Subject: New pool robot for our own range

Hello,

We sell pool equipment under our own name and want to add a corded, tracked pool cleaning robot for private pools up to 100 m² and 3 m deep. It should clean floor, walls and waterline in a two-hour cycle, take up leaves as well as fine dust, and pump 15 m³/h with clean filters. We expect to sell 20,000 a year.

It must run from the 24 V poolside supply and the floating cable that we already stock. The supply gives 26 V and 8 A, or 12 A for one second before it trips. The cable is 18 m long and 14 mm thick, with two cores of 1.5 mm². It ends in a moulded two-pole plug, 21 mm across, with an M16 x 1 collar. The robot should draw about 130 W at work and be rated IP68.

Owners carry it in one hand and often haul it up by the cable. It may weigh 9.5 kg drained and measure 500 x 450 x 300 mm without the cable. The handle must take 150 N and the cable's anchorage 300 N. Emptying the filter must need no tools and no turning over. The filter should hold 2 litres, or 1 kg of wet debris. With the filter open, a child's finger must not reach the pump's moving parts.

The water is chlorinated or salted, up to 35 °C, and the robot will lie in the sun. Our blue and light grey must go through the material, because paint peels. Dealers must be able to change tracks, brushes and cable with cross-head screwdrivers, without opening any sealed motor housing.

We aim at 210 euros ex works, without supply and cable. Our contract maker is a plastics moulder with an assembly hall. He has no two-colour moulding, and assembly is by hand.

Regards,
Product management

**Design reasoning**

**What the pool and the owner ask**

At 3 m the water presses with 29 kPa. The cable costs voltage: 36 m of 1.5 mm² copper is 0.42 ohm, so 5.4 A loses 2.3 V and about 24 V reaches the robot. That gives 130 W for pump, tracks and brushes together. The largest outside loads are 150 N on the handle and 300 N on the cable.

**One dry box in a flooded hull**

The hull floods, and only one box stays dry. Separate cans for the pump, two track motors and the electronics would each need a closure and underwater leads. One box needs three shaft seals, a lid gasket, a cable socket and two O-rings at a cooling plate.

The box is 236 mm wide and stands at the nose. Its two gearmotors are 90 mm long and point outward, so their bodies end 18 mm from the centre plane and no filter fits between them. The basket therefore lies across the hull behind the box. A drawer at the side would meet a track, and one at the tail a brush, so the basket lifts out upward.

**Moving 15 m³/h**

With 0.8 m of head, the water needs 4.2 l/s x 7.8 kPa = 33 W. So much flow at so little head suits an axial impeller, here 72 mm across and directly on a 2,800 rpm motor. At an estimated 47% efficiency it takes 0.24 N m, and its seal 0.02 N m, of the motor's 0.28 N m. That margin is thin.

Water enters a 150 x 24 mm slot in the basket, passes the cloth into the hull, and is drawn up through the pump into a duct under the lid. The pump motor's 23 W of loss leave through a 2 mm stainless plate, bared to the water in four windows. At 0.8 K/W that is about 20 K above the pool.

**Tracks that also turn the brushes**

A motor for the brushes would add a gearmotor and a fourth shaft seal. The 210 euro aim speaks against it. Instead, each front wheel has a 48-tooth ring gear inside, driven by a 12-tooth pinion. A second pinion in the left ring turns the front roller at 165 rpm. The rear roller sits on the rear axle, keyed to the right rear wheel.

The gearmotors give 0.9 N m each, or 3.2 N m at a front wheel after losses. The front brush takes an estimated 0.5 N m at its pinion, which is 2 N m at the left wheel. The remaining 1.2 N m at 60 mm radius pull 20 N. The right side keeps about 40 N. The robot weighs an estimated 6 N under water, so torque suffices and grip is the limit on a wall. At 0.9 N m the pinion's teeth carry 75 N, or roughly 10 MPa at their root over 12 mm of width.

The rear wheels are smaller, with 39 mm radius over the track against 65 mm in front. At 65 mm, the rear roller would need 67 mm radius to wipe the floor. Even with the axle moved back to the 500 mm limit, only 65 mm would remain to the hull's tail wall.

**A track without a tensioner**

A sprung idler would add a slide on each side for grit to jam. Each TPU track is instead moulded 9 mm short and stretched on, which gives an estimated 26 N in each run. Both runs pull 52 N on the front stub. The side frame therefore has eight ribs behind the wheel and a fifth screw beside the stub. The price is that wear is not taken up, and the stub leans in a little. How much pull the TPU keeps in warm water is to be tested.

**Keeping the box shut**

At 3 m the box cover carries 0.150 x 0.236 m² x 29 kPa = 1 kN. Ribs take this to the rim and two inner posts, and 20 screws hold the rim on a 3 mm cord. The cable must not pull on its plug, so two like clamp halves squeeze the 14 mm jacket to 13 mm, and to 12 mm at a ridge. They are screwed to posts on the cover, where two 20 mm high girders lead the pull to the rim.

**Lid, filter and handle**

A sprung latch frees the lid, which swings 100 degrees to a stop. The basket lifts out by its own bail. A liner with coarser cloth holds leaves, and the basket's finer cloth holds dust. Inside the liner about 2.5 litres remain. Ribs across the pump outlet leave slots of 4.4 mm at most over the blades.

The handle is a fixed loop at the nose. Lifting 150 N at the grip levers it about its heel and puts about 200 N on each front screw, so ribs under the deck lead that load to the deck's own screws.

**Materials and moulds at 20,000 a year**

This volume pays for injection moulds for nearly all plastic pieces.
- **Outside:** ASA, which stands sun and carries the colour. Without two-colour moulding, the blue deck and lid take separate light grey panels.
- **Motor box, cover and impeller:** glass-filled PP, for stiffness in water.
- **Wheels and bushes:** acetal, running wet without ball bearings.
- **Pinions:** glass-filled PBT, which hardly swells.
- **Shafts:** turned from 316 stainless steel.
- **Brush tubes:** sawn from PVC profile.
- **Brackets in the dry box:** stamped from galvanised steel.

Most walls have 1 degree of draft, and most hidden corners are coved. Box and hull shrink differently, so the box's four foot screws sit in slots that point to a centre close to midway between the shaft couplings.

**Bought parts and wiring**

Motors, seals, O-rings, connectors and screws are bought. One board carries fuses, motor switches, current shunts and a gyro, which saves wheel encoders. The supply, pump and gearmotor leads have headers of different kinds, so only the two gearmotor leads, which are alike, could be swapped. They must be marked left and right.

**Assembly and service**

Side frames, rollers, wheels and tracks go onto the hull first. The closed motor unit is lowered between two floating couplings, which accept 0.8 mm of offset. The cable is plugged and clamped, then the body slides down it and takes six screws. The basket and lid come last.

For a track, the dealer unsnaps a side cover and undoes two screws, of which the rear one needs fresh threadlocker. Brush mats unhook by hand. For the cable, he lifts the body and opens the clamp; the box stays shut.

**Check against the brief**

- **Size:** met, 452 x 402 x 258 mm over unbent brush fins and cable boot, within 500 x 450 x 300 mm.
- **Mass:** met on the parts estimate, 8.2 kg of 9.5 kg.
- **Supply:** met at work by calculation, with 5.4 A of 8 A, or 130 W at 24 V. All motors at rating take 6.2 A, and all peaks together 11.4 A of the 12 A allowed for one second, which is to be measured. With both tracks stalled and the pump at work it is 8.5 A, so the board must cut the tracks within a second or the supply trips. The stocked 21 mm plug passes the boot's 22 mm seat, but not the boot's 14.3 mm bore. The boot must therefore be slit lengthwise, so that it goes round the stocked cable behind the plug.
- **100 m² in two hours:** one floor pass takes 100 / (0.29 m x 15.4 m/min) = 22 minutes. Coverage is to be tested.
- **Walls and waterline:** to be tested. The jet presses with about 4.2 l/s x 2.4 m/s = 10 N, so 6 N of weight needs a friction coefficient of 0.6. This is the main risk. At the waterline each litre lifted clear adds 10 N, so how high the nose may rise must be worked out.
- **15 m³/h, and pick-up of leaves and dust:** to be tested.
- **3 m, IP68, and two hours in 35 °C water:** to be tested.
- **Handle 150 N, cable 300 N:** to be tested. The clamp's grip is estimated at 365 N.
- **Filter:** met, 2.5 litres, emptied from above without tools. Lifting 1 kg is to be tested.
- **Fingers:** missed. The slots over the blades are narrow enough, but a 12.8 mm hole in the middle of the guard bares the turning hub and its screw. Below the impeller, the vanes leave 7 to 9 mm, and a small child's test finger is only 5.6 mm thick. The model still has this hole and these wide gaps. Before release, the hole must be closed and the vane gaps cut to 4.4 mm at most; the gaps are then to be tested with that finger, and the head they cost against the pump motor's thin margin.
- **Sun, chlorine and salt:** to be tested. The 304 latch spring, the chrome-plated trim on the lid and the acetal, which chlorine attacks, are the weak spots. The spring must become 316 and the trim plain ASA.
- **Colours:** met, in ASA coloured throughout.
- **Dealer service:** met, though a cable change means lifting off the body.
- **Maker's limits and 20,000 a year:** the limits are met with single-colour moulds and hand-driven screws. The volume isn't shown: 98 screws a robot make 2 million a year, so assembly time must be worked out.
- **210 euros:** not costed; parts, moulds and labour must be, before release. Shared brush drive, plain bearings, fixed track length and the absence of encoders serve it.

design.py (build123d, millimetres) builds the pieces and their assembly, and ends with product, the parts list, where each made piece names the folder of its shop programs. Its other words: bodies: what moves as one, the first standing still; joins: how the copies of a body hold; joints: a tree, each at 0 in the pose drawn; after: joints that move first; lifts_off: kept on by its weight, or free to be pulled out; stops: copies that meet at the end of a range; couples: gears, screws, belts and cables; rolls: how it runs on the floor; springs: their two ends; cables: drawn only; order: each copy with the way it comes from, and how far; show: about six seconds of the product at work; comes_out: pulls right out; along: threaded on before the wire is fixed; limbs: a latch, tab or flap that bends as part of its piece; yearly: how many are made in a year; spec: the ratings, loads, sizes and flows of such a product; drives: what moves each axis; tools: tool points with their payload. Part 1 of 4:

FILE: design.py
"""Corded, tracked pool cleaning robot with two brush rollers, a sealed motor unit and a top-loading filter basket.

x runs from the nose to the tail, z is up, and the left side is -y. Sizes count from the fitted tracks' sole under the front axle."""

import functools
import math
from bisect import bisect
from itertools import accumulate

from build123d import *


# ---------------------------------------------------------------- mouldings and screws
DRAFT, RIB_DRAFT, SHUT_OFF = 1.0, 0.6, 4  # the last on the edges of openings, where the halves of a mould shut on each other
COVE, RIB_COVE, SEAT_COVE = 1.5, 1, 0.5  # in the corners between walls, at the roots of ribs and rims, and where room is short
PLAY = 0.2  # on the diameter of a water-lubricated bearing
KNURL, PIN_FIT = 0.15, 0.02  # above the shank of a pin, and its hole below it: the knurl holds the pin, and the eye is hardly stretched
PILOT = {2.9: 2.3, 3.5: 2.8, 4.2: 3.35}  # cored holes for thread-forming screws
CLEAR = {2.9: 3.2, 3.5: 3.9, 4.2: 4.6}
BOSS = {2.9: 6.2, 3.5: 7.4, 4.2: 8.8}
GATE_POCKET = 4, 0.7  # width and depth of the room for a neighbour's gate scar
SLOT_TRAVEL = 1  # seats and screw holes that lie far apart are so much longer than wide

# ---------------------------------------------------------------- running gear; sizes in y count from the centre plane
FRONT_R, REAR_R, WHEELBASE = 65, 39, 346  # over the lugs of the fitted track
SPAN = math.hypot(WHEELBASE, FRONT_R - REAR_R)
TILT = math.degrees(math.atan((FRONT_R - REAR_R) / WHEELBASE))
TRACK_Y, TRACK_W, BAND = 162, 38, 3
LUGS, LUG_H, LUG_W, LUG_WAVE, LUG_BEND = 43, 4, 3.6, 16, 22
COGS, COG_H, COG_L, COG_ROOT, COG_TIP = 85, 3, 22.5, 6, 4  # teeth inside the track
FRONT_GROOVES, REAR_GROOVES, GROOVE_L, GROOVE_FLOOR = 32, 18, 23.5, 5.4  # a wide floor keeps the lands between the grooves slim
STRETCH = 1.4  # the track is drawn as moulded, so much smaller in radius than its wheels: fitted, it is 9 mm longer and pulls 26 N
WHEEL_Y, WHEEL_W, WEB = 162.5, 27, 3
MODULE, RING_TEETH, PINION_TEETH, SHIFT, BACKLASH, PINION_W = 2, 48, 12, 0.3, 0.3, 12
MESH = MODULE * (RING_TEETH - PINION_TEETH) / 2
DRIVE_ANGLE, BRUSH_ANGLE = 15, 234  # round the front axle, from +x toward +z
STUB_D, STUB_END, RETAINER_DEPTH = 30, 190, 15
SHAFT_D, SHAFT_FLAT, SHAFT_END, AXLE_AF, TAP_DEPTH = 8, 3, 180.5, 10, 11
COUPLING_D, COUPLING_Y, COUPLING_SLOT, COUPLING_WALL, COUPLING_PLAY, TONGUE_T = 18, 126, 6, 4, 0.5, 4  # an Oldham coupling takes 0.8 mm of offset
COLLAR_D, DRIVE_REACH, SHAFT_WAY, BLISTER = 12, 8, 19.8, 15  # the drive shaft's bush reaches so far into the chassis
BUSH_D, BUSH_FLANGE, BUSH_LIP, BUSH_GRIP, BUSH_BEAD, END_PLAY = 13, 19, 2, 6, 0.3, 0.3
END_FLOAT, FREE_END = 1.2, SHAFT_END + 0.6  # a roller is located at its driven end: the chassis may be 1.8 narrow or 1.6 wide before it binds
FRAME_Y, FRAME_WALL, FRAME_RIM, FRAME_INSET = 154, 3, 7, 6
PAD_Y, PAD_FROM, PAD_TO, PAD_INSET = 166, 68, 306, 14
FRAME_SCREWS = [(90, 28), (90, -28), (265, 15), (265, -15)]  # along and across the line of the axles
NOSE_SCREW, NOSE_SEAT_Y, NOSE_CUP = (28, -11), 150, 13  # a fifth screw, beside the stub, holds the frame's nose against the track's pull
FRAME_RIBS, FRAME_RIB, GUSSET_H, GUSSET_L = (5, 13, 25, 35), 1.8, 12, 43  # to each side of the line of the axles; the wheel's hub runs against them at the stub
HOOKS, HOOK_W, HOOK_T, BARB, BARB_RAMP, COVER_POSTS = [(130, 33), (225, 26)], 12, 2, 0.8, 0.4, [(104, 0), (290, 0)]
COVER_Y, COVER_WALL, COVER_RIM, COVER_INSET, COVER_DISH = 194, 2.5, 7, 8.5, 11.5
GATE_FLAT = FRONT_R - COVER_INSET - 0.7  # a flat on the floor side of the cover's rim keeps its gate scar off the track
HUB_R, BADGE_L, BADGE_W, BADGE_T, BADGE_SEAT = 42, 42, 8, 1.2, 3
BRUSH_L, BRUSH_ROOT, WIPE = 290, 24, 2  # the fins, of 50 Shore A, reach so far below the fitted tracks, and bend on the floor
FINS, FIN_T, TABS, TAB_L, FRONT_SLIT, REAR_SLIT, SLIT_ROOT = 20, 1.6, 9, 31, 1.2, 1.6, 27
TUBE_SIDES, TUBE_AF, TUBE_WALL, PLUG_L = 10, 42, 2.4, 16
MAT_GAP, MAT_LIP, MAT_BARB, MAT_DEPTH = 1.6, 2, 0.8, 4  # the two edges of a brush mat hook into a slot of its tube


def polar(r, angle, x=0, y=0):
    return x + r * math.cos(math.radians(angle)), y + r * math.sin(math.radians(angle))


def both(places):
    """Each place and its twin across the centre plane."""
    return [(x, side * y, *rest) for x, y, *rest in places for side in (-1, 1)]


DRIVE_X, DRIVE_Z = polar(MESH, DRIVE_ANGLE, 0, FRONT_R)
BRUSH_X, BRUSH_Z = polar(MESH, BRUSH_ANGLE, 0, FRONT_R)
FRONT_BRUSH_R, REAR_BRUSH_R = BRUSH_Z + WIPE, REAR_R + WIPE
SHOULDER_Y = FRAME_Y - BUSH_LIP - END_PLAY
COUPLING_L, TONGUE_L = 2 * COUPLING_SLOT + WEB, COUPLING_SLOT + COUPLING_PLAY
TONGUE_Y, COLLAR_Y = COUPLING_Y + COUPLING_SLOT + WEB + COUPLING_PLAY, SHOULDER_Y - DRIVE_REACH
REAR_WHEEL_W = WHEEL_Y + WHEEL_W - TRACK_Y
HUB_L = SHAFT_END - TRACK_Y - 0.1  # the end washer is clamped on the steel, and the flat carries the torque

# ---------------------------------------------------------------- body; an outline is (nose x, widest x, tail x, half width, fullness in front, behind)
SEAM_X, GAP = 77, 0.4  # the lid's front edge, and half of the gap there
SEAM, SEAM_Z, SEAM_SLOPE, RIM_H = (-9, 180, 334, 169.5, 3.8, 3), 179.5, 0.04, 1.5
BELLY, BELLY_Z, SHOULDER = (-28, 210, 368, 182.5, 3.45, 3), 88, 4.5
HEM_Z, HEM_KNEE, HEM_SLOPE = 122, 75, 0.07  # the shell's lower edge
HEM_ARCH, HEM_SKIRT = (19, 33, 128.5), 1.5  # from x, and up to x and z: it clears the lugs by 2.5; the chassis' flange lies in a rebate behind a skirt
SHELL_WALL, LID_WALL, PANEL_T, FACET_T = 2.8, 2.6, 2, 2.2
FACET_Z, FACET_SLOPE, CROWN = 195, 0.17, 1.5
EGG = [(0, 0), (1, 35), (7, 70), (21, 92), (47, 104), (78, 102), (127, 89), (179, 69), (228, 40), (244, 20), (248, 0)]
WINDOW_Z, WINDOW_W, WINDOW_H, WINDOW_R, WINDOW_X, WINDOW_SLOPE = 140, 68, 24, 11.5, -21.6, 0.19  # a trim: the robot finds its way by gyro and tilt, and its lamps are on the supply
HATCH = [(10, 58), (23, 58), (23, 104), (72, 104), (72, 141), (301.5, 141), (301.5, 43), (327.5, 43)]
SHELL_SCREWS, DECK_SCREWS, DECK_FOOT = both([(100, 157), (215, 159), (312, 85)]), both([(4, 42), (15, 84.5), (64, 118)]), 166
OVAL_FOOT, OVAL_TOP = (79, 242, 46, 58, 74, 2.2), (101, 236, 33, 33, 33, 2)  # from x, to x, half width, length of each round end, fullness
OVAL_Z, OVAL_SLOPE, TRIM_W, TRIM_H = 222.5, 0.05, 4.5, 2.5
TONGUE_X, TONGUE_W = 71, 27
PANEL_SCREWS, DUCT_SCREWS = [(92, -68, 187), (92, 68, 187), (190, 0, 209)], both([(130, 50, 187), (215, 50, 195)])
OUTLET_X, OUTLET_L, OUTLET_W, OUTLET_R, OUTLET_Z, OUTLET_SLOPE, OUTLET_LIP = 294, 57, 74, 22, 216, 0.2, 5.5
GRILLE_T, GRILLE_PITCH, GRILLE_BAR = 2.5, 10, 1.8
HINGE_X, HINGE_Y, HINGE_Z, HINGE_R, HINGE_T, HINGE_PIN, HINGE_NECK, HINGE_TAIL, LID_OPEN = 339, 53, 179, 4.6, 13, 4, 22, 28, 100
LUG_WALL, EAR_WALL, STOP_Z, STOP_T, TIE_Z, GUSSET_Z = 4.4, 3.2, 180.5, 2.6, 156, 140  # the bar that the open lid's tail meets, and its ribs
BOWL_Z, BOWL_X, BOWL_W, BOWL_R, BOWL_COVE, BOWL_SILL = 171, 14, 52, 40, (22, 8, 14), 186  # the finger recess; its cove's length, width and height
LATCH_X, LATCH_W, LATCH_LEG, LATCH_LEG_T, LATCH_PIVOT, LATCH_PIN, LATCH_OPEN, LATCH_BITE = 50, 49, 44, 3.4, (79, 177), 3, 14, 2.4
LATCH_POST, BOWL_BLEND, SILL_Y = 59, 2, LATCH_W + 0.4  # the front of the latch's legs, the round on the rim of the recess, and the foot of the opening behind the latch
LAP_W, LAP_T, LAP_Y, LAP_GAP, SILL_W = 4, 2, (55.5, 150), 0.1, 2.1  # ledges under the lid's front edge keep the pump from drawing through the seam
SPRING_AT, SPRING_D, SPRING_WIRE, SPRING_L, SPRING_FREE, SPRING_PEG = (58, 0), 7, 0.6, 16, 24, 7.8
HANDLE_OUT, HANDLE_IN, HANDLE_UNDER, HANDLE_WALL = (-33, 98, 41), (-10, 71, 19), 202, 2.5  # front x, half width, corner radius
HANDLE_TOP = [(-45, 213), (-12, 218), (20, 216), (42, 211.5), (56, 206), (64, 198), (68, 188)]
HANDLE_ARCH, HANDLE_SCREWS, HANDLE_FOOT = (1, 37), both([(41, 84.5), (52, 84.5)]), 183
HANDLE_BLEND = 8, 4  # along its outer and its inner edge
HANDLE_RIB, HANDLE_MIDDLE, HANDLE_CROSS_RIBS = 1.8, HANDLE_OUT[1] - HANDLE_SCREWS[1][1], (12, 27, *(x for x, _ in HANDLE_SCREWS[::2]))
GRIP_SCREWS, GRIP_BOSS_Z, HANDLE_BOSS_Z, DECK_BOSS_Z = both([(-21, 30), (-8, 79)]), (216.6, 216.9), (210.2, 206.4), (179.2, 181, 189.2)
CABLE_D, CABLE_AT, CABLE_TOP = 14, (48.5, -28.5), (50, -28.5, 403)
BOOT_Z, BOOT_H, BOOT_FOOT, BOOT_TIP, BOOT_FLANGE, BOOT_NECK, BOOT_BORE = 177, 79, 26, 20, 31, 22, CABLE_D + 0.3
BOOT_SLOTS, BOOT_SLOT_Z, BOOT_PITCH, BOOT_SLOT = 5, 20, 11, 4.2

# ---------------------------------------------------------------- chassis
TUB_FLOOR, TUB_WALL, TUB_W, TUB_TAIL, TUB_TAIL_R, TUB_KNEE, TUB_BAND, TUB_TOP, BAY_R = 14, 3, 153.5, 304, 25, 94, 106, 129, FRONT_BRUSH_R + 1.5
TUB_NOSE, TUB_NOSE_TOP = (-17, 80, 2.7), (-22, 66, 2.9)  # nose x, x where the straight side starts, fullness
RIBS, RIB_PITCH, RIB_H = 55, 5.6, 1.8
INLET_L, INLET_W, COLLAR_H, SEAT_H = 150, 24, 12, 5
STRIP_T, STRIP_W, STRIP_GAP = 3, 3.2, 2  # the sponge seals under the basket and under its cover, free and squeezed by a third
DRAINS, DRAIN_W, DRAIN_SLOTS, DRAIN_SLOT, DRAIN_PITCH = both([(280, 100)]), 16, 8, 5, 7  # the bars back the flap against the suction
DRAIN_L, DRAIN_FLAP_T, INLET_FLAP_T, PEG_D, PEG_END = (DRAIN_SLOTS - 1) * DRAIN_PITCH + DRAIN_SLOT, 1, 2, 4, 2.5
BOX_FEET, BOX_FOOT_Z, TUB_GATE = both([(44, 92), (140, 92)]), 30, (175, 0)
BOX_CENTRE, SHELL_CENTRE = (BOX_FEET[0][0], 0), (SHELL_SCREWS[2][0], 0)  # where the slots keep motor unit and shell; the first lies midway between the couplings

# ---------------------------------------------------------------- motor unit
BOX_X, BOX_W, BOX_R, BOX_FLOOR, BOX_RIM, BOX_WALL, BOX_FLANGE, BOX_LID = (10.5, 160), 118, 10, 50, 114, 3.5, 4.5, 3.5
GIRDER_Y, GIRDER_T, GIRDER_H, GIRDER_RAMP, CROSS_RIB_H = 58, 2.6, 20, 20, 14  # ribs on the cover take the cable's pull to the screws at their ends
END_SCREWS = 20, GIRDER_Y, 92  # along the box's front and rear walls
BOX_SCREWS = both([*((3, y) for y in END_SCREWS), (12.5, 123.6), (62, 125.5), (105, 125.5), (146, 125.5), *((167.5, y) for y in END_SCREWS[::-1])])
BOX_POSTS, POST_TOP, COVER_RIB, FLOOR_RIBS = both([(74, 27)]), 108.8, 5, (-92, -55, 55, 92)  # against the pressure of 3 m of water
CORD, CORD_INSET, GLAND_DEPTH, GLAND_WIDTH = 3, -0.3, 2.3, 4  # O-ring and its groove
SEAL_D, SEAL_H, SEAL_Y, SEAL_GRIP = 16, 7, 125, 0.2  # DIN 3760 shaft seal 8 x 16 x 7
GEARMOTOR_Y, GEARMOTOR_D, GEARMOTOR_L, GEARMOTOR_PCD, GEARMOTOR_PILOT, GEARMOTOR_NOSE = 108, 36, 90, 28, 12, 9
GEARMOTOR_SHAFT = COUPLING_Y + COUPLING_SLOT - COUPLING_PLAY - GEARMOTOR_Y
TERMINAL, BRACKET_T, BRACKET_R, BRACKET_Z, FOOT_L, FOOT_W, BRACKET_SCREWS = 11, 2, 19, 66, 26, 20, [(64, 88), (58.5, 100), (69.5, 100)]
PUMP_X, PUMP_D, PUMP_L, PUMP_PCD, PUMP_EAR, PUMP_PILOT, PUMP_NOSE, WELL_Z = 120, 60, 84, 74, 3, 22, 4, 21
# The pump motor's 23 W of loss pass through its face and a steel plate to the water in four windows of the cover: at 0.8 K/W the face stays 20 K above the pool.
PLATE_W, PLATE_T, PLATE_R, PLATE_RINGS, PLATE_CORD, PLATE_GROOVE, PLATE_WINDOW, SPOKE_W = 65, 2, 6, (26, 57), 2, (2.7, 1.5), (17.3, 26.3), 5
PUMP_FACE, PUMP_SEAL_Z = BOX_RIM - PLATE_T, 119
PORT_D, PORT_THREAD, PORT_H, PORT_SEAT, PORT_PLUG, PORT_TOP = 20, 16, 15, 4.5, 21, 40  # the supply's socket, and its plug, which passes the boot's seat
CLAMP_Z, CLAMP_H, CLAMP_T, CLAMP_WALL, CLAMP_SCREW = 158.5, 8.5, 10.5, 4.2, 11.5  # two like halves grip the cable between its plug and its boot
CLAMP_BORE, CLAMP_RIDGE = CABLE_D - 1, CABLE_D - 2
CLAMP_REACH, CLAMP_EAR, CLAMP_EAR_T, CLAMP_SEAT, CLAMP_PILOT = 22, 11.6, 5, 1, 17  # each half has an ear that sits over a post of the box's cover
CLAMP_POSTS, CLAMP_POST_Z = [(CABLE_AT[0] + side * CLAMP_REACH, CABLE_AT[1]) for side in (1, -1)], CLAMP_Z + CLAMP_SEAT
IMPELLER_Z, IMPELLER_H, IMPELLER_D, IMPELLER_HUB = 136, 14, 72, 22
# 15 m3/h against 0.8 m are 33 W; at 47% the blades take 0.24 N m at 2800 rpm, and the seal 0.02, of the motor's 0.28.
BLADES, BLADE_PITCH, BLADE_SWEEP, BLADE_FOOT, BLADE_T = 4, 38, 70, 3, (1.2, 2.1, 2.4, 2.3, 1.9, 1.4, 0.9)  # thickness from the leading edge on
GUARD, GUARD_BAR = (7, 12.5, 18, 23.5, 29), 1.2  # slots of 4.4 at most keep a child's finger out
RING_Z, RING_D, RING_WALL, RING_PCD, DUCT_Z, DUCT_W, DUCT_KNEE, DUCT_END = 134, 74, 2.5, 94, 161, 40, 245, (324, 182)
FOAM_T, FOAM_W, FOAM_GAP, AIR_NOTCH = 4, 6, 2.7, (234, 212)  # the duct's seal, free and squeezed by a third
RING_H = DUCT_Z - FOAM_GAP - RING_Z
RING_SCREWS = [polar(RING_PCD / 2, a, PUMP_X) for a in (60, 180, 300)]
PUMP_SCREWS = [polar(PUMP_PCD / 2, a, PUMP_X) for a in (45, 135, 225, 315)]
BOARD_AT, BOARD_L, BOARD_W, BOARD_T, BOARD_HOLE = (114, 73, 63), 78, 68, 1.6, 3.2
BOARD_HOLES = both([(-34.5, 29.5), (34.5, 29.5)])
VH_PITCH, VH_POST, VH_HOLE, XH_PITCH, XH_POST, XH_HOLE = 3.96, 10.9, 1.7, 2.5, 6, 1
PLUGS = {"supply": (-22, -26), "pump": (18, -26), "left": (-30, -10), "right": (-30, 10)}
HEADERS = {"supply": (2 * VH_PITCH, VH_POST, VH_HOLE), "pump": (VH_PITCH, VH_POST, VH_HOLE), "left": (XH_PITCH, XH_POST, XH_HOLE), "right": (XH_PITCH, XH_POST, XH_HOLE)}


def posts(pitch):
    return [(side * pitch / 2, 0) for side in (-1, 1)]


POSTS = posts(VH_PITCH)
FLOAT_AT, FLOAT_SIZE, FLOAT_PEG = both([(84, 88)]), (116, 52, 44), 25  # they leave the robot about 0.6 kg heavy under water
DRIER_AT, DRIER_SIZE = (112, -75), (50, 36, 12)

# ---------------------------------------------------------------- filter basket
BASKET_X, BASKET_H, BASKET_WALL, BASKET_DRAFT, BASKET_R, BASKET_LIP = 237, 128, 2, 2, 6, 4
BASKET, LINER, LINER_LIFT = (116, 256), (104, 244), 5  # length and width at the rim
LINER_LIP = -0.6  # the liner's rim ends short of the basket's wall, so that its gate scar clears the cover's seal
RISER, RISER_H, SLOT_X, MESH_T = (46, 162), 40, 4, 0.5
BAIL_Z, BAIL_T, BAIL_REACH, BAIL_PIN, BAIL_EYE, EAR_T = 135, 6, 52, 3, 9, 3
CATCH_Y, CATCH_W, CATCH_Z, CATCH_BARB, CATCH_T = 62, 14, 120, 0.8, 1.5  # four tabs of the cover snap over noses on the basket
BASKET_Z, EAR_Y = TUB_FLOOR + TUB_WALL + SEAT_H, BASKET[1] / 2 + BASKET_LIP + 0.3
BOX_TOP = BOX_RIM + BOX_LID


# ================================================================ features
def lean(length, draft=DRAFT):
    return abs(length) * math.tan(math.radians(draft))


def rod(d, z0, z1, at=(0, 0), draft=0, on=Plane.XY):
    """A round body that is d across at z0 and narrows toward z1."""
    base = Plane((at[0], at[1], z0), z_dir=(0, 0, z1 - z0))
    if draft:
        return on.location * Solid.make_cone(d / 2, d / 2 - lean(z1 - z0, draft), abs(z1 - z0), base)
    return on.location * Solid.make_cylinder(d / 2, abs(z1 - z0), base)


def boss(d, z0, z1, places=((0, 0),), draft=RIB_DRAFT, on=Plane.XY):
    add([rod(d, z0, z1, at, draft, on) for at in places])


def hole(d, z0, z1, places=((0, 0),), draft=0, on=Plane.XY):
    add([rod(d, z0, z1, at, draft, on) for at in places], mode=Mode.SUBTRACT)


def cored(d, mouth, end, places=((0, 0),), on=Plane.XY, draft=0):
    """A hole with a lead-in at its mouth."""
    lead_in = mouth + math.copysign(0.5, end - mouth)
    add([rod(d, mouth, end, at, draft, on).fuse(rod(d + 0.8, mouth, lead_in, at, 45, on)) for at in places], mode=Mode.SUBTRACT)


def slotted(d, mouth, end, places, centre, lead_in=0):
    """Slots that all point at one centre: two mouldings that shrink unlike still go together, and keep their place there."""
    way = math.copysign(1, end - mouth)
    for x, y in places:
        with BuildSketch(Plane((x, y, mouth), x_dir=(x - centre[0], y - centre[1], 0), z_dir=(0, 0, way))) as slot:
            SlotCenterToCenter(SLOT_TRAVEL, d)
        extrude(slot.sketch, abs(end - mouth), mode=Mode.SUBTRACT)
        if lead_in:
            extrude(slot.sketch.moved(Pos(0, 0, way * lead_in)), -lead_in, taper=-45, mode=Mode.SUBTRACT)


def pilot(screw, mouth, end, places=((0, 0),), on=Plane.XY):
    """The hole in which a thread-forming screw cuts its thread."""
    cored(PILOT[screw] + 0.1, mouth, end, places, on, 0.5)


def lying(edges, z):
    """Those edges that lie at a height, or at a height for each x."""
    height = z if callable(z) else lambda x: z
    return [e for e in edges if all(abs((e @ u).Z - height((e @ u).X)) < 0.01 for u in (0, 0.5, 1))]


def rounded(solid, radius, where):
    """A body with those edges rounded that where picks from all."""
    solid = solid.solid()
    return solid.fillet(radius, where(solid.edges()))


def paired(body):
    """A body and its twin across the centre plane."""
    return [body, body.mirror(Plane.XZ)]


def coved(builder, radius, longer=0):
    """Rounds the corners that the last feature has made, from those edges on that are so long."""
    fillet([e for e in builder.edges(Select.NEW) if e.length > longer], radius)


def outline(corners, z=0):
    """A closed wire through corners (x, y) or (x, y, radius); z is a height, or a height for each x."""
    height = z if callable(z) else lambda x: z
    flat, runs = [Vector(c[0], c[1]) for c in corners], []
    for k, c in enumerate(corners):
        p, r = flat[k], c[2] if len(c) > 2 else 0
        a, b = (flat[k - 1] - p).normalized(), (flat[(k + 1) % len(flat)] - p).normalized()
        half = math.radians(a.get_angle(b) / 2)
        run = [p + a * (r / math.tan(half)), p + (a + b).normalized() * (r / math.sin(half) - r), p + b * (r / math.tan(half))] if r else [p]
        runs.append([Vector(q.X, q.Y, height(q.X)) for q in run])
    edges = []
    for run, after in zip(runs, runs[1:] + runs[:1]):
        edges += [Edge.make_three_point_arc(*run)] if len(run) == 3 else []
        edges += [Edge.make_line(run[-1], after[0])] if (run[-1] - after[0]).length > 1e-6 else []
    return Wire(edges)


def oblong(x0, x1, y0, y1, r, z=0, inset=0):
    r = max(r - inset, 0.3) if r else 0
    return outline([(x0 + inset, y0 + inset, r), (x1 - inset, y0 + inset, r), (x1 - inset, y1 - inset, r), (x0 + inset, y1 - inset, r)], z)


def stack(*wires):
    return Solid.make_loft(wires, ruled=True)


def block(x0, x1, y0, y1, z0, z1, r=0, draft=0, inset=0):
    """A rounded block of the given plan at z0, which narrows toward z1."""
    return stack(oblong(x0, x1, y0, y1, r, z0, inset), oblong(x0, x1, y0, y1, r, z1, inset + lean(z1 - z0, draft)))


def centred(length, width, at=(0, 0)):
    return at[0] - length / 2, at[0] + length / 2, at[1] - width / 2, at[1] + width / 2


def across(profile, y0=-250, y1=250):
    """A side profile of corners (x, z), drawn across the robot from y0 to y1."""
    return Solid.extrude(Face(Plane.XZ.offset(-y0).location * outline(profile)), (0, y1 - y0, 0))


def under(height, breaks=()):
    """All that lies below a height that changes with x."""
    xs = [-150, *breaks, 500]
    return across([(xs[0], -60), *((x, height(x)) for x in xs), (xs[-1], -60)])


def turned(profile, mode=Mode.ADD, on=Plane.XZ):
    """A profile of corners (radius, z), revolved about z."""
    revolve(Face(on.location * outline(profile)), Axis.Z, mode=mode)


def flatted(d, z0, z1, flat, draft=0):
    """A D-shaped body with its flat toward +x."""
    def section(z, less):
        r, f = d / 2 - less, flat - less
        y = math.sqrt(r * r - f * f)
        return Wire([Edge.make_three_point_arc((f, y, z), (-r, 0, z), (f, -y, z)), Edge.make_line((f, -y, z), (f, y, z))])
    return stack(section(z0, 0), section(z1, lean(z1 - z0, draft)))


def keyway(z0, z1):
    """The bore that a flatted shaft drives; it fits closely at z1."""
    return flatted(SHAFT_D + 0.06, z1, z0, SHAFT_FLAT + 0.03, -0.5)


def polygon(sides, af, z=0):
    return outline([polar(af / 2 / math.cos(math.pi / sides), 360 * (k + 0.5) / sides) for k in range(sides)], z)


def prism(sides, af, z0, z1, draft=0):
    return stack(polygon(sides, af, z0), polygon(sides, af - 2 * lean(z1 - z0, draft), z1))


# ================================================================ sculpted outlines: lists of (x, y) from the nose to the tail on the +y side
def spaced(points, count=25):
    run = [0, *accumulate(math.dist(a, b) for a, b in zip(points, points[1:]))]
    spots = [(min(bisect(run, s := run[-1] * k / (count - 1)), len(run) - 1), s) for k in range(count)]
    return [tuple(a + (b - a) * (s - run[i - 1]) / (run[i] - run[i - 1]) for a, b in zip(points[i - 1], points[i])) for i, s in spots]


def quarter(tip, widest, half, fullness):
    turns = [math.pi / 2 * (1 - math.cos(math.pi * k / 600)) / 2 for k in range(601)]
    return [(widest + (tip - widest) * max(math.cos(t), 0) ** (2 / fullness), half * math.sin(t) ** (2 / fullness)) for t in turns]


def squircle(nose, widest, tail, half, front, rear):
    return spaced(quarter(nose, widest, half, front) + quarter(tail, widest, half, rear)[-2::-1])


def grown(points, by):
    ring = [(points[1][0], -points[1][1]), *points, (points[-2][0], -points[-2][1])]
    return [(x + (a[1] - b[1]) * by / math.dist(a, b), y + (b[0] - a[0]) * by / math.dist(a, b)) for a, (x, y), b in zip(ring, points, ring[2:])]


def hoop(points, height=None):
    """The closed, symmetric wire through an outline."""
    spots = [Vector(*p) if height is None else Vector(p[0], p[1], height(p[0])) for p in points]
    step = (spots[1] - spots[0]).length
    halves = [[Vector(p.X, side * p.Y, p.Z) for p in spots][::side] for side in (1, -1)]
    return Wire([Edge.make_spline(h, [(0, step, 0), (0, -step, 0)][::side], parameters=list(range(len(h))), scale=False) for h, side in zip(halves, (1, -1))])


def skin(*runs):
    """One solid from smooth runs of wires; each run starts on the last wire of the one before, with a crease."""
    faces = [f for run in runs for f in Shell.make_loft(run, ruled=len(run) == 2).faces()]
    return Solid(Shell([Face(runs[0][0]), *faces, Face(runs[-1][-1])])).fix()


def seam_z(x, by=0):
    return SEAM_Z + SEAM_SLOPE * (x - SEAM_X) + by


def facet_z(x, by=0):
    return FACET_Z + FACET_SLOPE * (x - SEAM_X) + by


def hem_z(x, by=0):
    start, crest, high = HEM_ARCH
    arch = (high - HEM_Z) * max(0, min((x - start) / (crest - start), (HEM_KNEE - x) / (HEM_KNEE - crest)))
    return HEM_Z + arch - HEM_SLOPE * max(x - HEM_KNEE, 0) + by


def oval_z(x, by=0):
    return OVAL_Z + OVAL_SLOPE * (x - OVAL_TOP[0]) + by


def level(height, by):
    return functools.partial(height, by=by)


def below_hem(by=0):
    return under(level(hem_z, by), [*HEM_ARCH[:2], HEM_KNEE])


@functools.cache
def egg():
    curve = Edge.make_spline(EGG, [(0, 1, 0), (0, -1, 0)])
    return spaced([tuple(curve @ (k / 200))[:2] for k in range(201)])


def egg_slab(by, low, high):
    return stack(hoop(grown(egg(), by), level(facet_z, low)), hoop(grown(egg(), by), level(facet_z, high)))


@functools.cache
def dome(room=False):
    """The blue top, from the seam up to the flat facet; or the room under it."""
    def row(t):
        drop = room * (LID_WALL + (PANEL_T + FACET_T - LID_WALL) * t ** 6)
        rise = 1 - (1 - t) ** CROWN
        pairs = zip(squircle(*SEAM), grown(egg(), 2.5 * room))
        return hoop([(a[0] + (b[0] - a[0]) * t, a[1] + (b[1] - a[1]) * t, seam_z(a[0]) * (1 - rise) + facet_z(b[0]) * rise - drop) for a, b in pairs])
    rows = [row(k / 5) for k in range(6)]
    return skin(rows) if room else skin([hoop(squircle(*SEAM), level(seam_z, -RIM_H)), rows[0]], rows)


def flank(t, by=0):
    """The shell's outline at the share t of the way from its shoulder down to its belly."""
    out = 0.25 * t + 0.75 * (1 - (1 - t) ** 3)
    pairs = list(zip(grown(squircle(*SEAM), SHOULDER), squircle(*BELLY)))
    plan = grown([(a[0] + (b[0] - a[0]) * out, a[1] + (b[1] - a[1]) * out) for a, b in pairs], by)
    return [(x, y, seam_z(x, -SHOULDER) * (1 - t) + BELLY_Z * t) for x, y in plan]


def hem_body(by):
    """The lower part of the shell's body, grown by so much."""
    return skin([hoop(flank(k / 6, by)) for k in range(1, 7)])


# ================================================================ tracks and wheels; local x runs along the line of the axles, local z outward
def belt_line(inset, z=0):
    a, b = FRONT_R - inset, REAR_R - inset
    p = [(*polar(a, 90 - TILT), z), (-a, 0, z), (*polar(a, TILT - 90), z), (*polar(b, TILT - 90, SPAN), z), (SPAN + b, 0, z), (*polar(b, 90 - TILT, SPAN), z)]
    return Wire([Edge.make_three_point_arc(*p[:3]), Edge.make_line(p[2], p[3]), Edge.make_three_point_arc(*p[3:]), Edge.make_line(p[5], p[0])])


NEUTRAL = STRETCH + LUG_H + BAND / 2
NOSE_ARC, TAIL_ARC = (FRONT_R - NEUTRAL) * math.radians(90 + TILT), (REAR_R - NEUTRAL) * math.radians(90 - TILT)
TRACK_LENGTH = 2 * (NOSE_ARC + WHEELBASE + TAIL_ARC)


def on_belt(s, inset):
    """The point s along the track from its nose, and so far inside the tips of the fitted lugs."""
    s %= TRACK_LENGTH
    if s > TRACK_LENGTH / 2:
        x, y = on_belt(TRACK_LENGTH - s, inset)
        return x, -y
    if s < NOSE_ARC:
        return polar(FRONT_R - inset, 180 - math.degrees(s / (FRONT_R - NEUTRAL)))
    if s < NOSE_ARC + WHEELBASE:
        return polar(s - NOSE_ARC, -TILT, *polar(FRONT_R - inset, 90 - TILT))
    return polar(REAR_R - inset, math.degrees((TRACK_LENGTH / 2 - s) / (REAR_R - NEUTRAL)), SPAN)


def lug(s):
    """One S-shaped tread bar."""
    def section(z):
        u = math.pi * max(-0.5, min(0.5, (z - TRACK_W / 2) / LUG_BEND))
        mid, half = s - LUG_WAVE / 2 * math.sin(u), LUG_W / 2 * math.hypot(1, LUG_WAVE / 2 * math.pi / LUG_BEND * math.cos(u))
        return outline([on_belt(mid + half * k, STRETCH + inset) for k, inset in ((-1.15, LUG_H + 1), (-0.8, 0), (0.8, 0), (1.15, LUG_H + 1))], z)
    return Solid.make_loft([section(TRACK_W * k / 12) for k in range(13)])


def make_track():
    inside = STRETCH + LUG_H + BAND
    cogs = [[on_belt(s + ds, inset) for ds, inset in ((-COG_ROOT / 2, inside - 0.5), (-COG_TIP / 2, inside + COG_H), (COG_TIP / 2, inside + COG_H), (COG_ROOT / 2, inside - 0.5))]
            for s in (TRACK_LENGTH * k / COGS for k in range(COGS))]
    with BuildPart() as track:
        extrude(Face(belt_line(STRETCH + LUG_H), [belt_line(inside)]), TRACK_W, dir=(0, 0, 1))
        extrude([Face(outline(c)) for c in cogs], COG_L, dir=(0, 0, 1))
        add([lug(TRACK_LENGTH * k / LUGS) for k in range(LUGS)])
    return track.part


def gear_outline(teeth, root, tip, fat, z, less=0):
    """Involute teeth of 20 degrees, one of them on +x; fat widens them on the pitch circle."""
    pitch, pressure = MODULE * teeth / 2, math.radians(20)
    base, involute = pitch * math.cos(pressure), lambda a: math.tan(a) - a
    thick = MODULE * (math.pi / 2 + 2 * SHIFT * math.tan(pressure)) + fat - 2 * less
    half = lambda r: math.degrees(thick / 2 / pitch + involute(pressure) - involute(math.acos(min(base / r, 1))))
    root, tip, edges = root - less, tip - less, []
    for k in range(teeth):
        spot = lambda r, side, k=k: (*polar(r, 360 * k / teeth + side * half(r)), z)
        radii = (root, (root + tip) / 2, tip)
        edges += [Edge.make_three_point_arc(*(spot(r, -1) for r in radii)), Edge.make_line(spot(tip, -1), spot(tip, 1)),
                  Edge.make_three_point_arc(*(spot(r, 1) for r in radii[::-1])), Edge.make_line(spot(root, 1), spot(root, -1, k + 1))]
    return Wire(edges)


def sprocket(radius, grooves, depth, phase, z0, z1):
    """The toothed tyre seat of a wheel, full size at z1."""
    def section(z, less):
        tip, root, edges = radius - less, radius - depth - less, []
        for k in range(grooves):
            a, step = phase + 360 * k / grooves, 360 / grooves
            wide, narrow = (math.degrees((w / 2 + 0.7 + less) / (radius + BAND / 2)) for w in (COG_ROOT, GROOVE_FLOOR))
            p = [(*polar(r, b), z) for r, b in ((tip, a - wide), (root, a - narrow), (root, a + narrow), (tip, a + wide), (tip, a + step / 2), (tip, a + step - wide))]
            edges += [Edge.make_line(p[0], p[1]), Edge.make_line(p[1], p[2]), Edge.make_line(p[2], p[3]), Edge.make_three_point_arc(*p[3:])]
        return Wire(edges)
    return stack(section(z0, 0.05 + lean(z1 - z0, RIB_DRAFT)), section(z1, 0.05))


def make_drive_wheel():
    radius, web_z, ring = FRONT_R - LUG_H - BAND, WHEEL_W - WEB, MODULE * RING_TEETH / 2
    hub_z, bore = FRAME_Y + GUSSET_H + END_PLAY - WHEEL_Y, STUB_D + 2 * (PLAY - lean(GUSSET_H - FRAME_WALL, RIB_DRAFT))
    with BuildPart() as wheel:
        add(sprocket(radius, FRONT_GROOVES, COG_H + 1.6, 0, 0, web_z))
        gaps = functools.partial(gear_outline, RING_TEETH, ring - MODULE * (0.9 - SHIFT), ring + MODULE * (1.2 + SHIFT), BACKLASH)
        turned([(0, web_z), (radius, web_z), (radius, WHEEL_W - 0.6), (radius - 0.6, WHEEL_W), (0, WHEEL_W)])
        add(rounded(stack(gaps(0), gaps(web_z, lean(web_z, RIB_DRAFT))), SEAT_COVE, lambda edges: lying(edges, web_z)), mode=Mode.SUBTRACT)
        boss(bore + 6, web_z, hub_z)
        fillet([e for e in lying(wheel.edges(), web_z) if math.hypot(*tuple(e @ 0)[:2]) < STUB_D], COVE)
        cored(bore, hub_z, WHEEL_W, draft=RIB_DRAFT)
        with BuildSketch(Plane.XY.offset(web_z)):
            with PolarLocations(32, 4, 45):
                Ellipse(10.5, 15)
        extrude(amount=WEB, mode=Mode.SUBTRACT)
    return wheel.part


def rear_wheel(keyed):
    radius, length = REAR_R - LUG_H - BAND, HUB_L if keyed else HUB_L - 0.3
    land, end, web_z = GROOVE_L + 1, REAR_WHEEL_W, HUB_L - 0.3 - WEB
    with BuildPart() as wheel:
        add(sprocket(radius, REAR_GROOVES, COG_H + 0.6, 180 / REAR_GROOVES, 0.5, land))
        turned([(0, land), (radius, land), (radius, end - 0.6), (radius - 0.6, end), (0, end)])
        hole(2 * radius - 11.2, web_z, 0, draft=-RIB_DRAFT)
        hole(2 * radius - 11, web_z + WEB, end, draft=-10)
        boss(SHAFT_D + 6.4, web_z, 0)
        boss(SHAFT_D + 6.4, web_z, length)
        add(keyway(0, length) if keyed else rod(SHAFT_D + PLAY, length, 0, draft=-0.5), mode=Mode.SUBTRACT)
        hole(SHAFT_D + 1, 0, 0.5, draft=45)
    return wheel.part


def make_rear_wheel():
    return rear_wheel(True)


def make_idler_wheel():
    return rear_wheel(False)


def make_pinion():
    pitch = MODULE * PINION_TEETH / 2
    teeth = functools.partial(gear_outline, PINION_TEETH, pitch - MODULE * (1.25 - SHIFT), pitch + MODULE * (1 + SHIFT), -0.1)
    with BuildPart() as pinion:
        add(stack(teeth(0), teeth(PINION_W, lean(PINION_W, RIB_DRAFT))))
        boss(13, PINION_W, HUB_L)
        hole(15.8, 0, PINION_W - WEB, draft=RIB_DRAFT)
        boss(12.6, PINION_W - WEB, 0)
        add(keyway(HUB_L, 0), mode=Mode.SUBTRACT)
        hole(SHAFT_D + 1, 0, 0.5, draft=45)
    return pinion.part


STUB_BORE = STUB_D - 6.4


def make_wheel_retainer():
    r = STUB_BORE / 2 - 0.15
    with BuildPart() as plug:
        turned([(0, -RETAINER_DEPTH), (r - 0.8, -RETAINER_DEPTH), (r - 0.2, 0.6 - RETAINER_DEPTH), (r, 0, RIB_COVE), (20, 0), (20, 2.4, 0.6), (r - 2.2, 2.4, 0.6),
                (r - 2.5, 2.5 - RETAINER_DEPTH, 0.8), (0, 2.5 - RETAINER_DEPTH)])
        hole(CLEAR[4.2], -RETAINER_DEPTH, 0)
    return plug.part


def snap_bush(reach):
    """Snaps through its seat; a bead behind the seat keeps it there."""
    end, r, neck, flange = TRACK_Y - END_PLAY - FRAME_Y, BUSH_D / 2, BUSH_GRIP + 0.1, -reach - BUSH_LIP
    with BuildPart() as bush:
        turned([(0, flange), (BUSH_FLANGE / 2, flange), (BUSH_FLANGE / 2, -reach), (r, -reach), (r, neck), (r + BUSH_BEAD, neck + 0.2), (r + BUSH_BEAD, neck + 0.6), (r - 0.3, end),
                (0, end)])
        cored(SHAFT_D + PLAY, flange, end)
    return bush.part


def make_bush():
    return snap_bush(0)


def make_drive_bush():
    return snap_bush(DRIVE_REACH)


def journal(shoulder, end, flat):
    """A shaft's bearing end, with an M4 hole for the screw that keeps its wheel."""
    way = math.copysign(1, end - shoulder)
    turned([(0, shoulder), (SHAFT_D / 2, shoulder), (SHAFT_D / 2, end - way * 0.5), (SHAFT_D / 2 - 0.5, end), (0, end)])
    hole(4, end, end - way * TAP_DEPTH)
    hole(3.3, end, end - way * (TAP_DEPTH + 3))
    if flat:
        add(block(SHAFT_FLAT, SHAFT_D, -SHAFT_D, SHAFT_D, end, end - way * (SHAFT_END - TRACK_Y)), mode=Mode.SUBTRACT)


def tongue(tip, root, turn=0):
    """Two flats leave a blade for the coupling's slot."""
    add([Rot(0, 0, turn + side) * block(TONGUE_T / 2, COLLAR_D, -COLLAR_D, COLLAR_D, tip, root) for side in (0, 180)], mode=Mode.SUBTRACT)


def make_drive_shaft():
    """Its collar and its pinion locate it in the bush; the motor only turns it."""
    length, r = COLLAR_Y - TONGUE_Y, COLLAR_D / 2
    with BuildPart() as shaft:
        turned([(0, 0), (r - 0.5, 0), (r, 0.5), (r, length - 0.3), (r - 0.3, length), (0, length)])
        journal(length, SHAFT_END - TONGUE_Y, True)
        tongue(0, TONGUE_L, 90)
    return shaft.part


def make_coupling():
    """Floats on two crossed tongues; with the motor's tongue upright, the motor unit lifts out of it."""
    slot, reach = TONGUE_T / 2 + 0.08, COUPLING_D
    with BuildPart() as coupling:
        boss(COUPLING_D, COUPLING_SLOT, COUPLING_SLOT + WEB)
        for turn, root, tip in ((0, COUPLING_SLOT, 0), (90, COUPLING_SLOT + WEB, COUPLING_L)):
            lead_in = tip + math.copysign(0.5, root - tip)
            jaw = across([(slot, root), (slot + COUPLING_WALL, root), (slot + COUPLING_WALL - 0.3, tip), (slot + 0.5, tip), (slot, lead_in)], -reach, reach)
            add([Rot(0, 0, turn + side) * (jaw & rod(COUPLING_D - 0.2, root, tip, draft=DRAFT)) for side in (0, 180)])
    return coupling.part


def make_brush_axle():
    with BuildPart() as axle:
        add(prism(6, AXLE_AF, END_FLOAT - SHOULDER_Y, SHOULDER_Y), rotation=(0, 0, 30))
        journal(SHOULDER_Y, SHAFT_END, True)
        journal(END_FLOAT - SHOULDER_Y, -FREE_END, False)
    return axle.part


def mat_hook(play=0):
    """Corners of the lip on the +y edge of a brush mat, from the tube's face inward."""
    face, stem = TUBE_AF / 2, MAT_GAP / 2 + MAT_LIP + play
    return [(face, stem), (face - MAT_DEPTH / 2, stem), (face - MAT_DEPTH / 2, stem + MAT_BARB), (face - MAT_DEPTH - play, stem + MAT_BARB)]


def tube_section():
    """Outside and inside of the ten-sided profile, with its slot on +x."""
    ring = lambda af: [polar(af / 2 / math.cos(math.pi / TUBE_SIDES), 360 * (k + 0.5) / TUBE_SIDES) for k in range(TUBE_SIDES)]
    slot = mat_hook(0.1)
    back, half = slot[-1][0] - TUBE_WALL, ring(TUBE_AF - 2 * TUBE_WALL)[0][1]
    return [*ring(TUBE_AF), *((x, -y) for x, y in slot), *slot[::-1]], [*ring(TUBE_AF - 2 * TUBE_WALL), (back, -half), (back, half)]


def make_brush_tube():
    outside, inside = tube_section()
    with BuildPart() as tube:
        extrude(Face(outline(outside), [outline(inside)]), BRUSH_L / 2, both=True)
    return tube.part


def make_brush_hub():
    plug, nose = TUBE_AF - 2 * TUBE_WALL - 0.2, SHOULDER_Y - END_FLOAT - BRUSH_L / 2
    with BuildPart() as hub:
        turned([(0, 0), (BRUSH_ROOT, 0), (BRUSH_ROOT, WEB, 0.8), (8.2, WEB), (8, nose), (0, nose)])
        add(prism(TUBE_SIDES, plug, 0, -PLUG_L, RIB_DRAFT))
        add(prism(TUBE_SIDES, plug - 4.4, 0, -PLUG_L, -RIB_DRAFT), mode=Mode.SUBTRACT)
        back, half = tube_section()[1][-1]
        add(block(back - 0.3, TUBE_AF, -half - 0.3, half + 0.3, 0, -PLUG_L, 0, -RIB_DRAFT), mode=Mode.SUBTRACT)  # clears the tube's slot
        boss(16.4, 0, -PLUG_L)
        add(stack(*(polygon(6, AXLE_AF + play, z) for play, z in ((-0.1, nose), (-0.1, nose - 2.8), (0.35, -PLUG_L)))), rotation=(0, 0, 30), mode=Mode.SUBTRACT)  # grips the axle
        hole(5.6, 0, WEB, [polar(12.4, 60 * k) for k in range(1, 6)], -DRAFT)  # the tube floods and drains through these
    return hub.part


def brush(radius, slit):
    """A soft mat with rows of fins, each cut into tabs. It is wrapped round its tube, and peels off for a change."""
    cuts = [TAB_L * (k - (TABS - 2) / 2) for k in range(TABS - 1)]
    with BuildPart() as sleeve:
        with BuildSketch():
            Circle(BRUSH_ROOT)
            with PolarLocations(0, FINS, 180 / FINS):
                Polygon((BRUSH_ROOT - 1, -FIN_T * 0.65), (radius, -FIN_T * 0.4), (radius, FIN_T * 0.4), (BRUSH_ROOT - 1, FIN_T * 0.65), align=None)
            add(Face(polygon(TUBE_SIDES, TUBE_AF)), mode=Mode.SUBTRACT)
            *lip, (root, barb) = mat_hook()
            lip += [(root + 1.2, barb), (root, barb - MAT_BARB)]
            add(Face(outline([*lip[::-1], *((x, -y) for x, y in lip)])))
            Rectangle(radius, MAT_GAP, align=(Align.MIN, Align.CENTER), mode=Mode.SUBTRACT)
        extrude(amount=BRUSH_L / 2, both=True)
        with BuildSketch(Plane.XZ):
            with Locations(*[(SLIT_ROOT, z) for z in cuts]):
                Rectangle(radius, slit, align=(Align.MIN, Align.CENTER))
        revolve(axis=Axis.Z, mode=Mode.SUBTRACT)
    return sleeve.part


def make_front_brush():
    return brush(FRONT_BRUSH_R, FRONT_SLIT)


def make_rear_brush():
    return brush(REAR_BRUSH_R, REAR_SLIT)


# ================================================================ side frames and covers
BUSH_SEATS = [polar(MESH, DRIVE_ANGLE + TILT), polar(MESH, BRUSH_ANGLE + TILT), (SPAN, 0)]
HOOK_PLACES = both(HOOKS)


def pad_outline(z, inset):
    half = lambda u: FRONT_R - PAD_INSET - inset - u * math.tan(math.radians(TILT))
    a, b, r = PAD_FROM + inset, PAD_TO - inset, 9 - inset
    return outline([(a, -half(a), r), (b, -half(b), r), (b, half(b), r), (a, half(a), r)], z)


def frame_ribs():
    """Ribs from the frame's nose to its pad. They rise round the stub, and two stay high as far as the screw beside it; elsewhere they pass under pinions and ring gear."""
    def rib(y):
        root, tip = FRAME_RIB / 2, FRAME_RIB / 2 - lean(GUSSET_H - FRAME_WALL, RIB_DRAFT)
        half = [(root + 2, FRAME_WALL - 1), (root + 2, FRAME_WALL), (root, FRAME_WALL, RIB_COVE), (tip, GUSSET_H)]
        section = [(y + v, *rest) for v, *rest in half] + [(y - v, *rest) for v, *rest in half[::-1]]
        return Solid.extrude(Face(Plane.YZ.offset(-FRONT_R).location * outline(section)), (FRONT_R + PAD_FROM + 8, 0, 0))

    (u, v), foot = NOSE_SCREW, FRAME_WALL - 1
    low = stack(belt_line(FRAME_INSET + 1.5, foot), belt_line(FRAME_INSET + 1.5, FRAME_RIM)).cut(stack(pad_outline(0, 1.3), pad_outline(GUSSET_H, 2)))
    gussets = across([(0, foot), (GUSSET_L, foot), (GUSSET_L, FRAME_RIM), (u + NOSE_CUP / 2, GUSSET_H), (0, GUSSET_H)], v - NOSE_CUP / 2, 0)
    room = low.fuse(gussets, rod(STUB_D + 7, foot, GUSSET_H, draft=DRAFT)).cut(rod(STUB_D - 3, 0, GUSSET_H))
    return [s for y in FRAME_RIBS for side in (-1, 1) for s in (rib(side * y) & room).solids()]

def make_left_frame():
    pad, stub, seat = PAD_Y - FRAME_Y, STUB_END - FRAME_Y, NOSE_SEAT_Y - FRAME_Y
    with BuildPart() as frame:
        add(stack(belt_line(FRAME_INSET + 2.4, 0), belt_line(FRAME_INSET + 0.2, 2), belt_line(FRAME_INSET, FRAME_RIM)))
        add(stack(belt_line(FRAME_INSET + 3, FRAME_WALL), belt_line(FRAME_INSET + 2.6, FRAME_RIM)), mode=Mode.SUBTRACT)
        # the raised pad covers the chassis' bosses and takes the cover's hooks
        add(stack(pad_outline(FRAME_WALL, 0), pad_outline(pad + FRAME_WALL, 1)))
        add(stack(pad_outline(0, 2.6), pad_outline(pad, 3.6)), mode=Mode.SUBTRACT)
        fillet(lying(frame.edges(), FRAME_WALL) + lying(frame.edges(), pad), COVE)
        boss(BOSS[4.2] + 4, pad, pad - 3, FRAME_SCREWS)
        fillet([e for e in lying(frame.edges(), pad) if e.is_closed], SEAT_COVE)
        cored(BOSS[4.2] + 0.3, pad - 3, pad, FRAME_SCREWS)
        hole(CLEAR[4.2], pad, pad + FRAME_WALL, FRAME_SCREWS)
        cored(9.2, pad + FRAME_WALL, pad, COVER_POSTS)
        add([block(u - HOOK_W / 2 - 0.5, u + HOOK_W / 2 + 0.5, *sorted((v, v - math.copysign(HOOK_T + 2.2, v))), pad, pad + FRAME_WALL) for u, v in HOOK_PLACES],
            mode=Mode.SUBTRACT)
        # stub axle and bush seats
        turned([(0, FRAME_WALL), (STUB_D / 2 + 3, FRAME_WALL), (STUB_D / 2 + 3, FRAME_WALL + 1.2), (STUB_D / 2, FRAME_WALL + 1.2, SEAT_COVE),
                (STUB_D / 2 - lean(stub - 5, RIB_DRAFT), stub - 0.6), (STUB_D / 2 - 0.9, stub), (0, stub)])
        hole(STUB_BORE, stub, FRAME_WALL, draft=RIB_DRAFT)
        hole(STUB_BORE + 1.7, stub, stub - 1, draft=45)  # clears the cove under the retainer's flange
        boss(BOSS[4.2] + 0.4, FRAME_WALL, stub - RETAINER_DEPTH)
        pilot(4.2, stub - RETAINER_DEPTH, FRAME_WALL)
        boss(BUSH_D + 5.6, FRAME_WALL, FRAME_RIM, BUSH_SEATS)
        boss(NOSE_CUP, FRAME_WALL, GUSSET_H, [NOSE_SCREW])
        fillet([e for e in lying(frame.edges(), FRAME_WALL) if e.is_closed and e.radius < STUB_D], RIB_COVE)
        boss(SHAFT_WAY - 0.5, 0, -DRIVE_REACH, BUSH_SEATS[:1])  # fills the shaft's way in the chassis
        boss(NOSE_CUP, 0, seat, [NOSE_SCREW])
        fillet([e for e in lying(frame.edges(), 0) if e.is_closed], RIB_COVE)
        add(frame_ribs())
        hole(NOSE_CUP - 4, 0, GUSSET_H, [NOSE_SCREW], -RIB_DRAFT)
        hole(CLEAR[4.2] + 0.2, seat, 0, [NOSE_SCREW])
        cored(BUSH_D, -DRIVE_REACH, FRAME_RIM, BUSH_SEATS[:1])
        cored(BUSH_D, 0, FRAME_RIM, BUSH_SEATS[1:])
        hole(BUSH_D + 1.6, BUSH_GRIP, FRAME_RIM, BUSH_SEATS)
    return frame.part


def make_right_frame():
    with BuildPart() as frame:
        add(make_left_frame().mirror(Plane.XZ))
    return frame.part


def hook(u, v):
    catch, side, t = PAD_Y - COVER_Y - 0.15, math.copysign(1, v), HOOK_T
    rows = [(1, 0, -t - 0.5), (catch, -0.1, -t), (catch - 4.5, -0.1, -t + 0.1)]
    wires = [oblong(*centred(HOOK_W - 2 * lean(z, RIB_DRAFT), 0, (u, 0))[:2], *sorted((v + side * a, v + side * b)), 0, z) for z, a, b in rows]
    barb = [(catch, -0.1), (catch - BARB_RAMP, BARB), (catch - 1.3, BARB), (catch - 4.5, -0.6)]  # the four ramps let go at about 55 N, for a change of track
    return [stack(*wires), stack(*(oblong(u - HOOK_W / 2 + 0.6, u + HOOK_W / 2 - 0.6, *sorted((v + side * a, v - side)), 0, z) for z, a in barb))]


def make_left_cover():
    seat, edge, wall = PAD_Y + FRAME_WALL - COVER_Y, COVER_INSET, COVER_WALL
    with BuildPart() as cover:
        add(skin([belt_line(edge, 0), belt_line(edge + 0.2, COVER_RIM - 1.5)],
                 [belt_line(edge + i, z) for i, z in ((0.2, COVER_RIM - 1.5), (0.7, COVER_RIM - 0.4), (1.8, COVER_RIM))],
                 [belt_line(edge + i, z) for i, z in ((1.8, COVER_RIM), (4, COVER_RIM - 0.8), (7.5, wall + 1.2), (COVER_DISH, wall))]))
        add(stack(belt_line(edge + 2.2, 0), belt_line(edge + 2.4, 3.8)).cut(stack(belt_line(edge + 8.5, 0), belt_line(edge + 3.6, 3.8))), mode=Mode.SUBTRACT)
        add(block(-20, 20, -FRONT_R, -GATE_FLAT, 0, COVER_RIM + 1, 0, -DRAFT), mode=Mode.SUBTRACT)
        add(block(-6, 6, 1 - GATE_FLAT, 2.4 - GATE_FLAT, 0, 4, 0, -DRAFT))  # keeps the wall behind the flat
        # the round boss over the front axle: a groove round a shallow dome
        turned([(0, 1), (HUB_R - 15, 1), (HUB_R - 6, -2), (HUB_R - 2, -2), (HUB_R + 1.5, 0.3), (HUB_R + 1.5, 1.5), (0, 1.5)])
        turned([(0, 0.4), (HUB_R - 3.5, 0.4), (HUB_R, wall), (HUB_R, COVER_RIM), (0, COVER_RIM)], Mode.SUBTRACT)
        with BuildSketch(Plane.XZ):
            with BuildLine():
                Spline((0, 4.8), (HUB_R - 18, 3.9), (HUB_R - 6, 2), tangents=((1, 0), (1, -0.3)))
                Polyline((HUB_R - 6, 2), (HUB_R - 5.2, 0.2), (0, 0.2), (0, 4.8))
            make_face()
        revolve(axis=Axis.Z)
        turned([(0, 1), (HUB_R - 16, 1), (HUB_R - 13, -0.1), (0, -0.1)], Mode.SUBTRACT)
        with BuildSketch(Plane.XY.offset(BADGE_SEAT)):
            SlotOverall(BADGE_L + 0.4, BADGE_W + 0.4, rotation=TILT)
        extrude(amount=3, mode=Mode.SUBTRACT)
        hole(GATE_POCKET[0], BADGE_SEAT, BADGE_SEAT - GATE_POCKET[1], draft=10)  # for the badge's gate
        # spigot, posts and hooks
        boss(STUB_BORE - 5.2, 1.5, -9)
        hole(STUB_BORE - 8.4, 1, -9, draft=-RIB_DRAFT)
        boss(12, 0.5, seat, COVER_POSTS)
        boss(9, seat, seat - 4, COVER_POSTS, 2)
        hole(6.4, seat - 4, 0, COVER_POSTS, RIB_DRAFT)
        add([s for at in HOOK_PLACES for s in hook(*at)])
    return cover.part


def make_right_cover():
    with BuildPart() as cover:
        add(make_left_cover().mirror(Plane.XZ))
    return cover.part


def make_hub_badge():
    with BuildPart() as badge:
        with BuildSketch():
            SlotOverall(BADGE_L, BADGE_W)
        extrude(amount=BADGE_T)
        chamfer(badge.edges().group_by(Axis.Z)[-1], 0.3)
    return badge.part


# ================================================================ body shell
def plan(half):
    return [(x, -y, 6) for x, y in half] + [(x, y, 6) for x, y in half[::-1]]


NOSE = Plane((WINDOW_X, 0, WINDOW_Z), x_dir=(0, 0, 1), z_dir=(-1, 0, 0))


def window(z0, z1, inset=0, narrowing=0):
    """A slice of the nose window's shape, which leans back with the shell."""
    return stack(*(oblong(*centred(WINDOW_H, WINDOW_W), WINDOW_R, lambda u, z=z: z - WINDOW_SLOPE * u, i) for z, i in ((z0, inset), (z1, inset + narrowing))))


def tub_boss_z(x):
    return round(hem_z(x) + 19)


def hinge_way():
    """The side profile of a hinge slot, which narrows downward at both ends."""
    front, back = HINGE_X - HINGE_NECK - 0.9, HINGE_X + HINGE_R + 5.1
    return across([(front + lean(STOP_Z - GUSSET_Z, SHUT_OFF), GUSSET_Z), (back, GUSSET_Z), (back + lean(200 - GUSSET_Z, SHUT_OFF), 200), (front - lean(200 - STOP_Z, SHUT_OFF), 200)])


def hinge_slots(front):
    """Each slot, and ahead of it the pocket over the stop bar."""
    half, pocket = HINGE_T / 2, block(front, HINGE_X, -100, 100, STOP_Z + STOP_T, 200, 0, -SHUT_OFF)
    return [hinge_way().fuse(pocket) & block(front - 5, HINGE_X + 24, y - half, y + half, GUSSET_Z, 200, 0, -0.5) for y in (-HINGE_Y, HINGE_Y)]


def gusset_z(x):
    """The lower edge of the gussets beside the hinge slots."""
    front = HATCH[-2][0] - 1
    return TIE_Z + (GUSSET_Z - TIE_Z) * (x - front) / (HINGE_X + 24 - front)


def hinge_bracing():
    """Gussets beside the +y slot carry the stop bar; ribs tie them to the nearest screw well, and the well to the wall."""
    x, y, front, half, (well_x, well_y) = HINGE_X, HINGE_Y, HATCH[-2][0], HINGE_T / 2 + 0.4, SHELL_SCREWS[-1]
    top, side = seam_z(front, -RIM_H - 1), y + half + EAR_WALL
    gusset = across([(front - 1, top), (front - 1, TIE_Z), (x + 24, GUSSET_Z), (x + 24, top + 1)]) & block(front, x + 24, 2 * y - side, side, top + 1, GUSSET_Z, 0, 0.5)
    gusset = gusset.cut(*block(front + 2.8, x + 30, y - half, y + half, STOP_Z, GUSSET_Z, 0, -0.5).cut(hinge_way()).solids())
    tie = [(front + 1, side - 1.5), (well_x - 4, well_y - 5), (well_x - 1.2, well_y - 6.2), (front + 4, side - 1.5)]
    return [gusset, Solid.extrude_taper(Face(outline(tie, top)), (0, 0, TIE_Z - top), 0.5), block(well_x + 6, x + 24, well_y - 1.4, well_y + 1.4, top + 1, TIE_Z, 0, 0.5)]


def deck_gussets():
    """They spread the handle's pull from two of the deck's +y sockets down the wall."""
    def gusset(at, turn, run):
        top, foot = seam_z(at[0], -RIM_H - 1.5), DECK_FOOT - 2.5
        side = across([(0, top), (0, foot), (5.5, foot), (run, hem_z(at[0], TUB_WALL + 1)), (run, top)])
        return Pos(*at) * Rot(0, 0, turn) * (side & block(0, run, -1.3, 1.3, top, HEM_Z, 0, 0.5))
    return [gusset(DECK_SCREWS[3], 180, 36), gusset(DECK_SCREWS[5], 90, 56)]
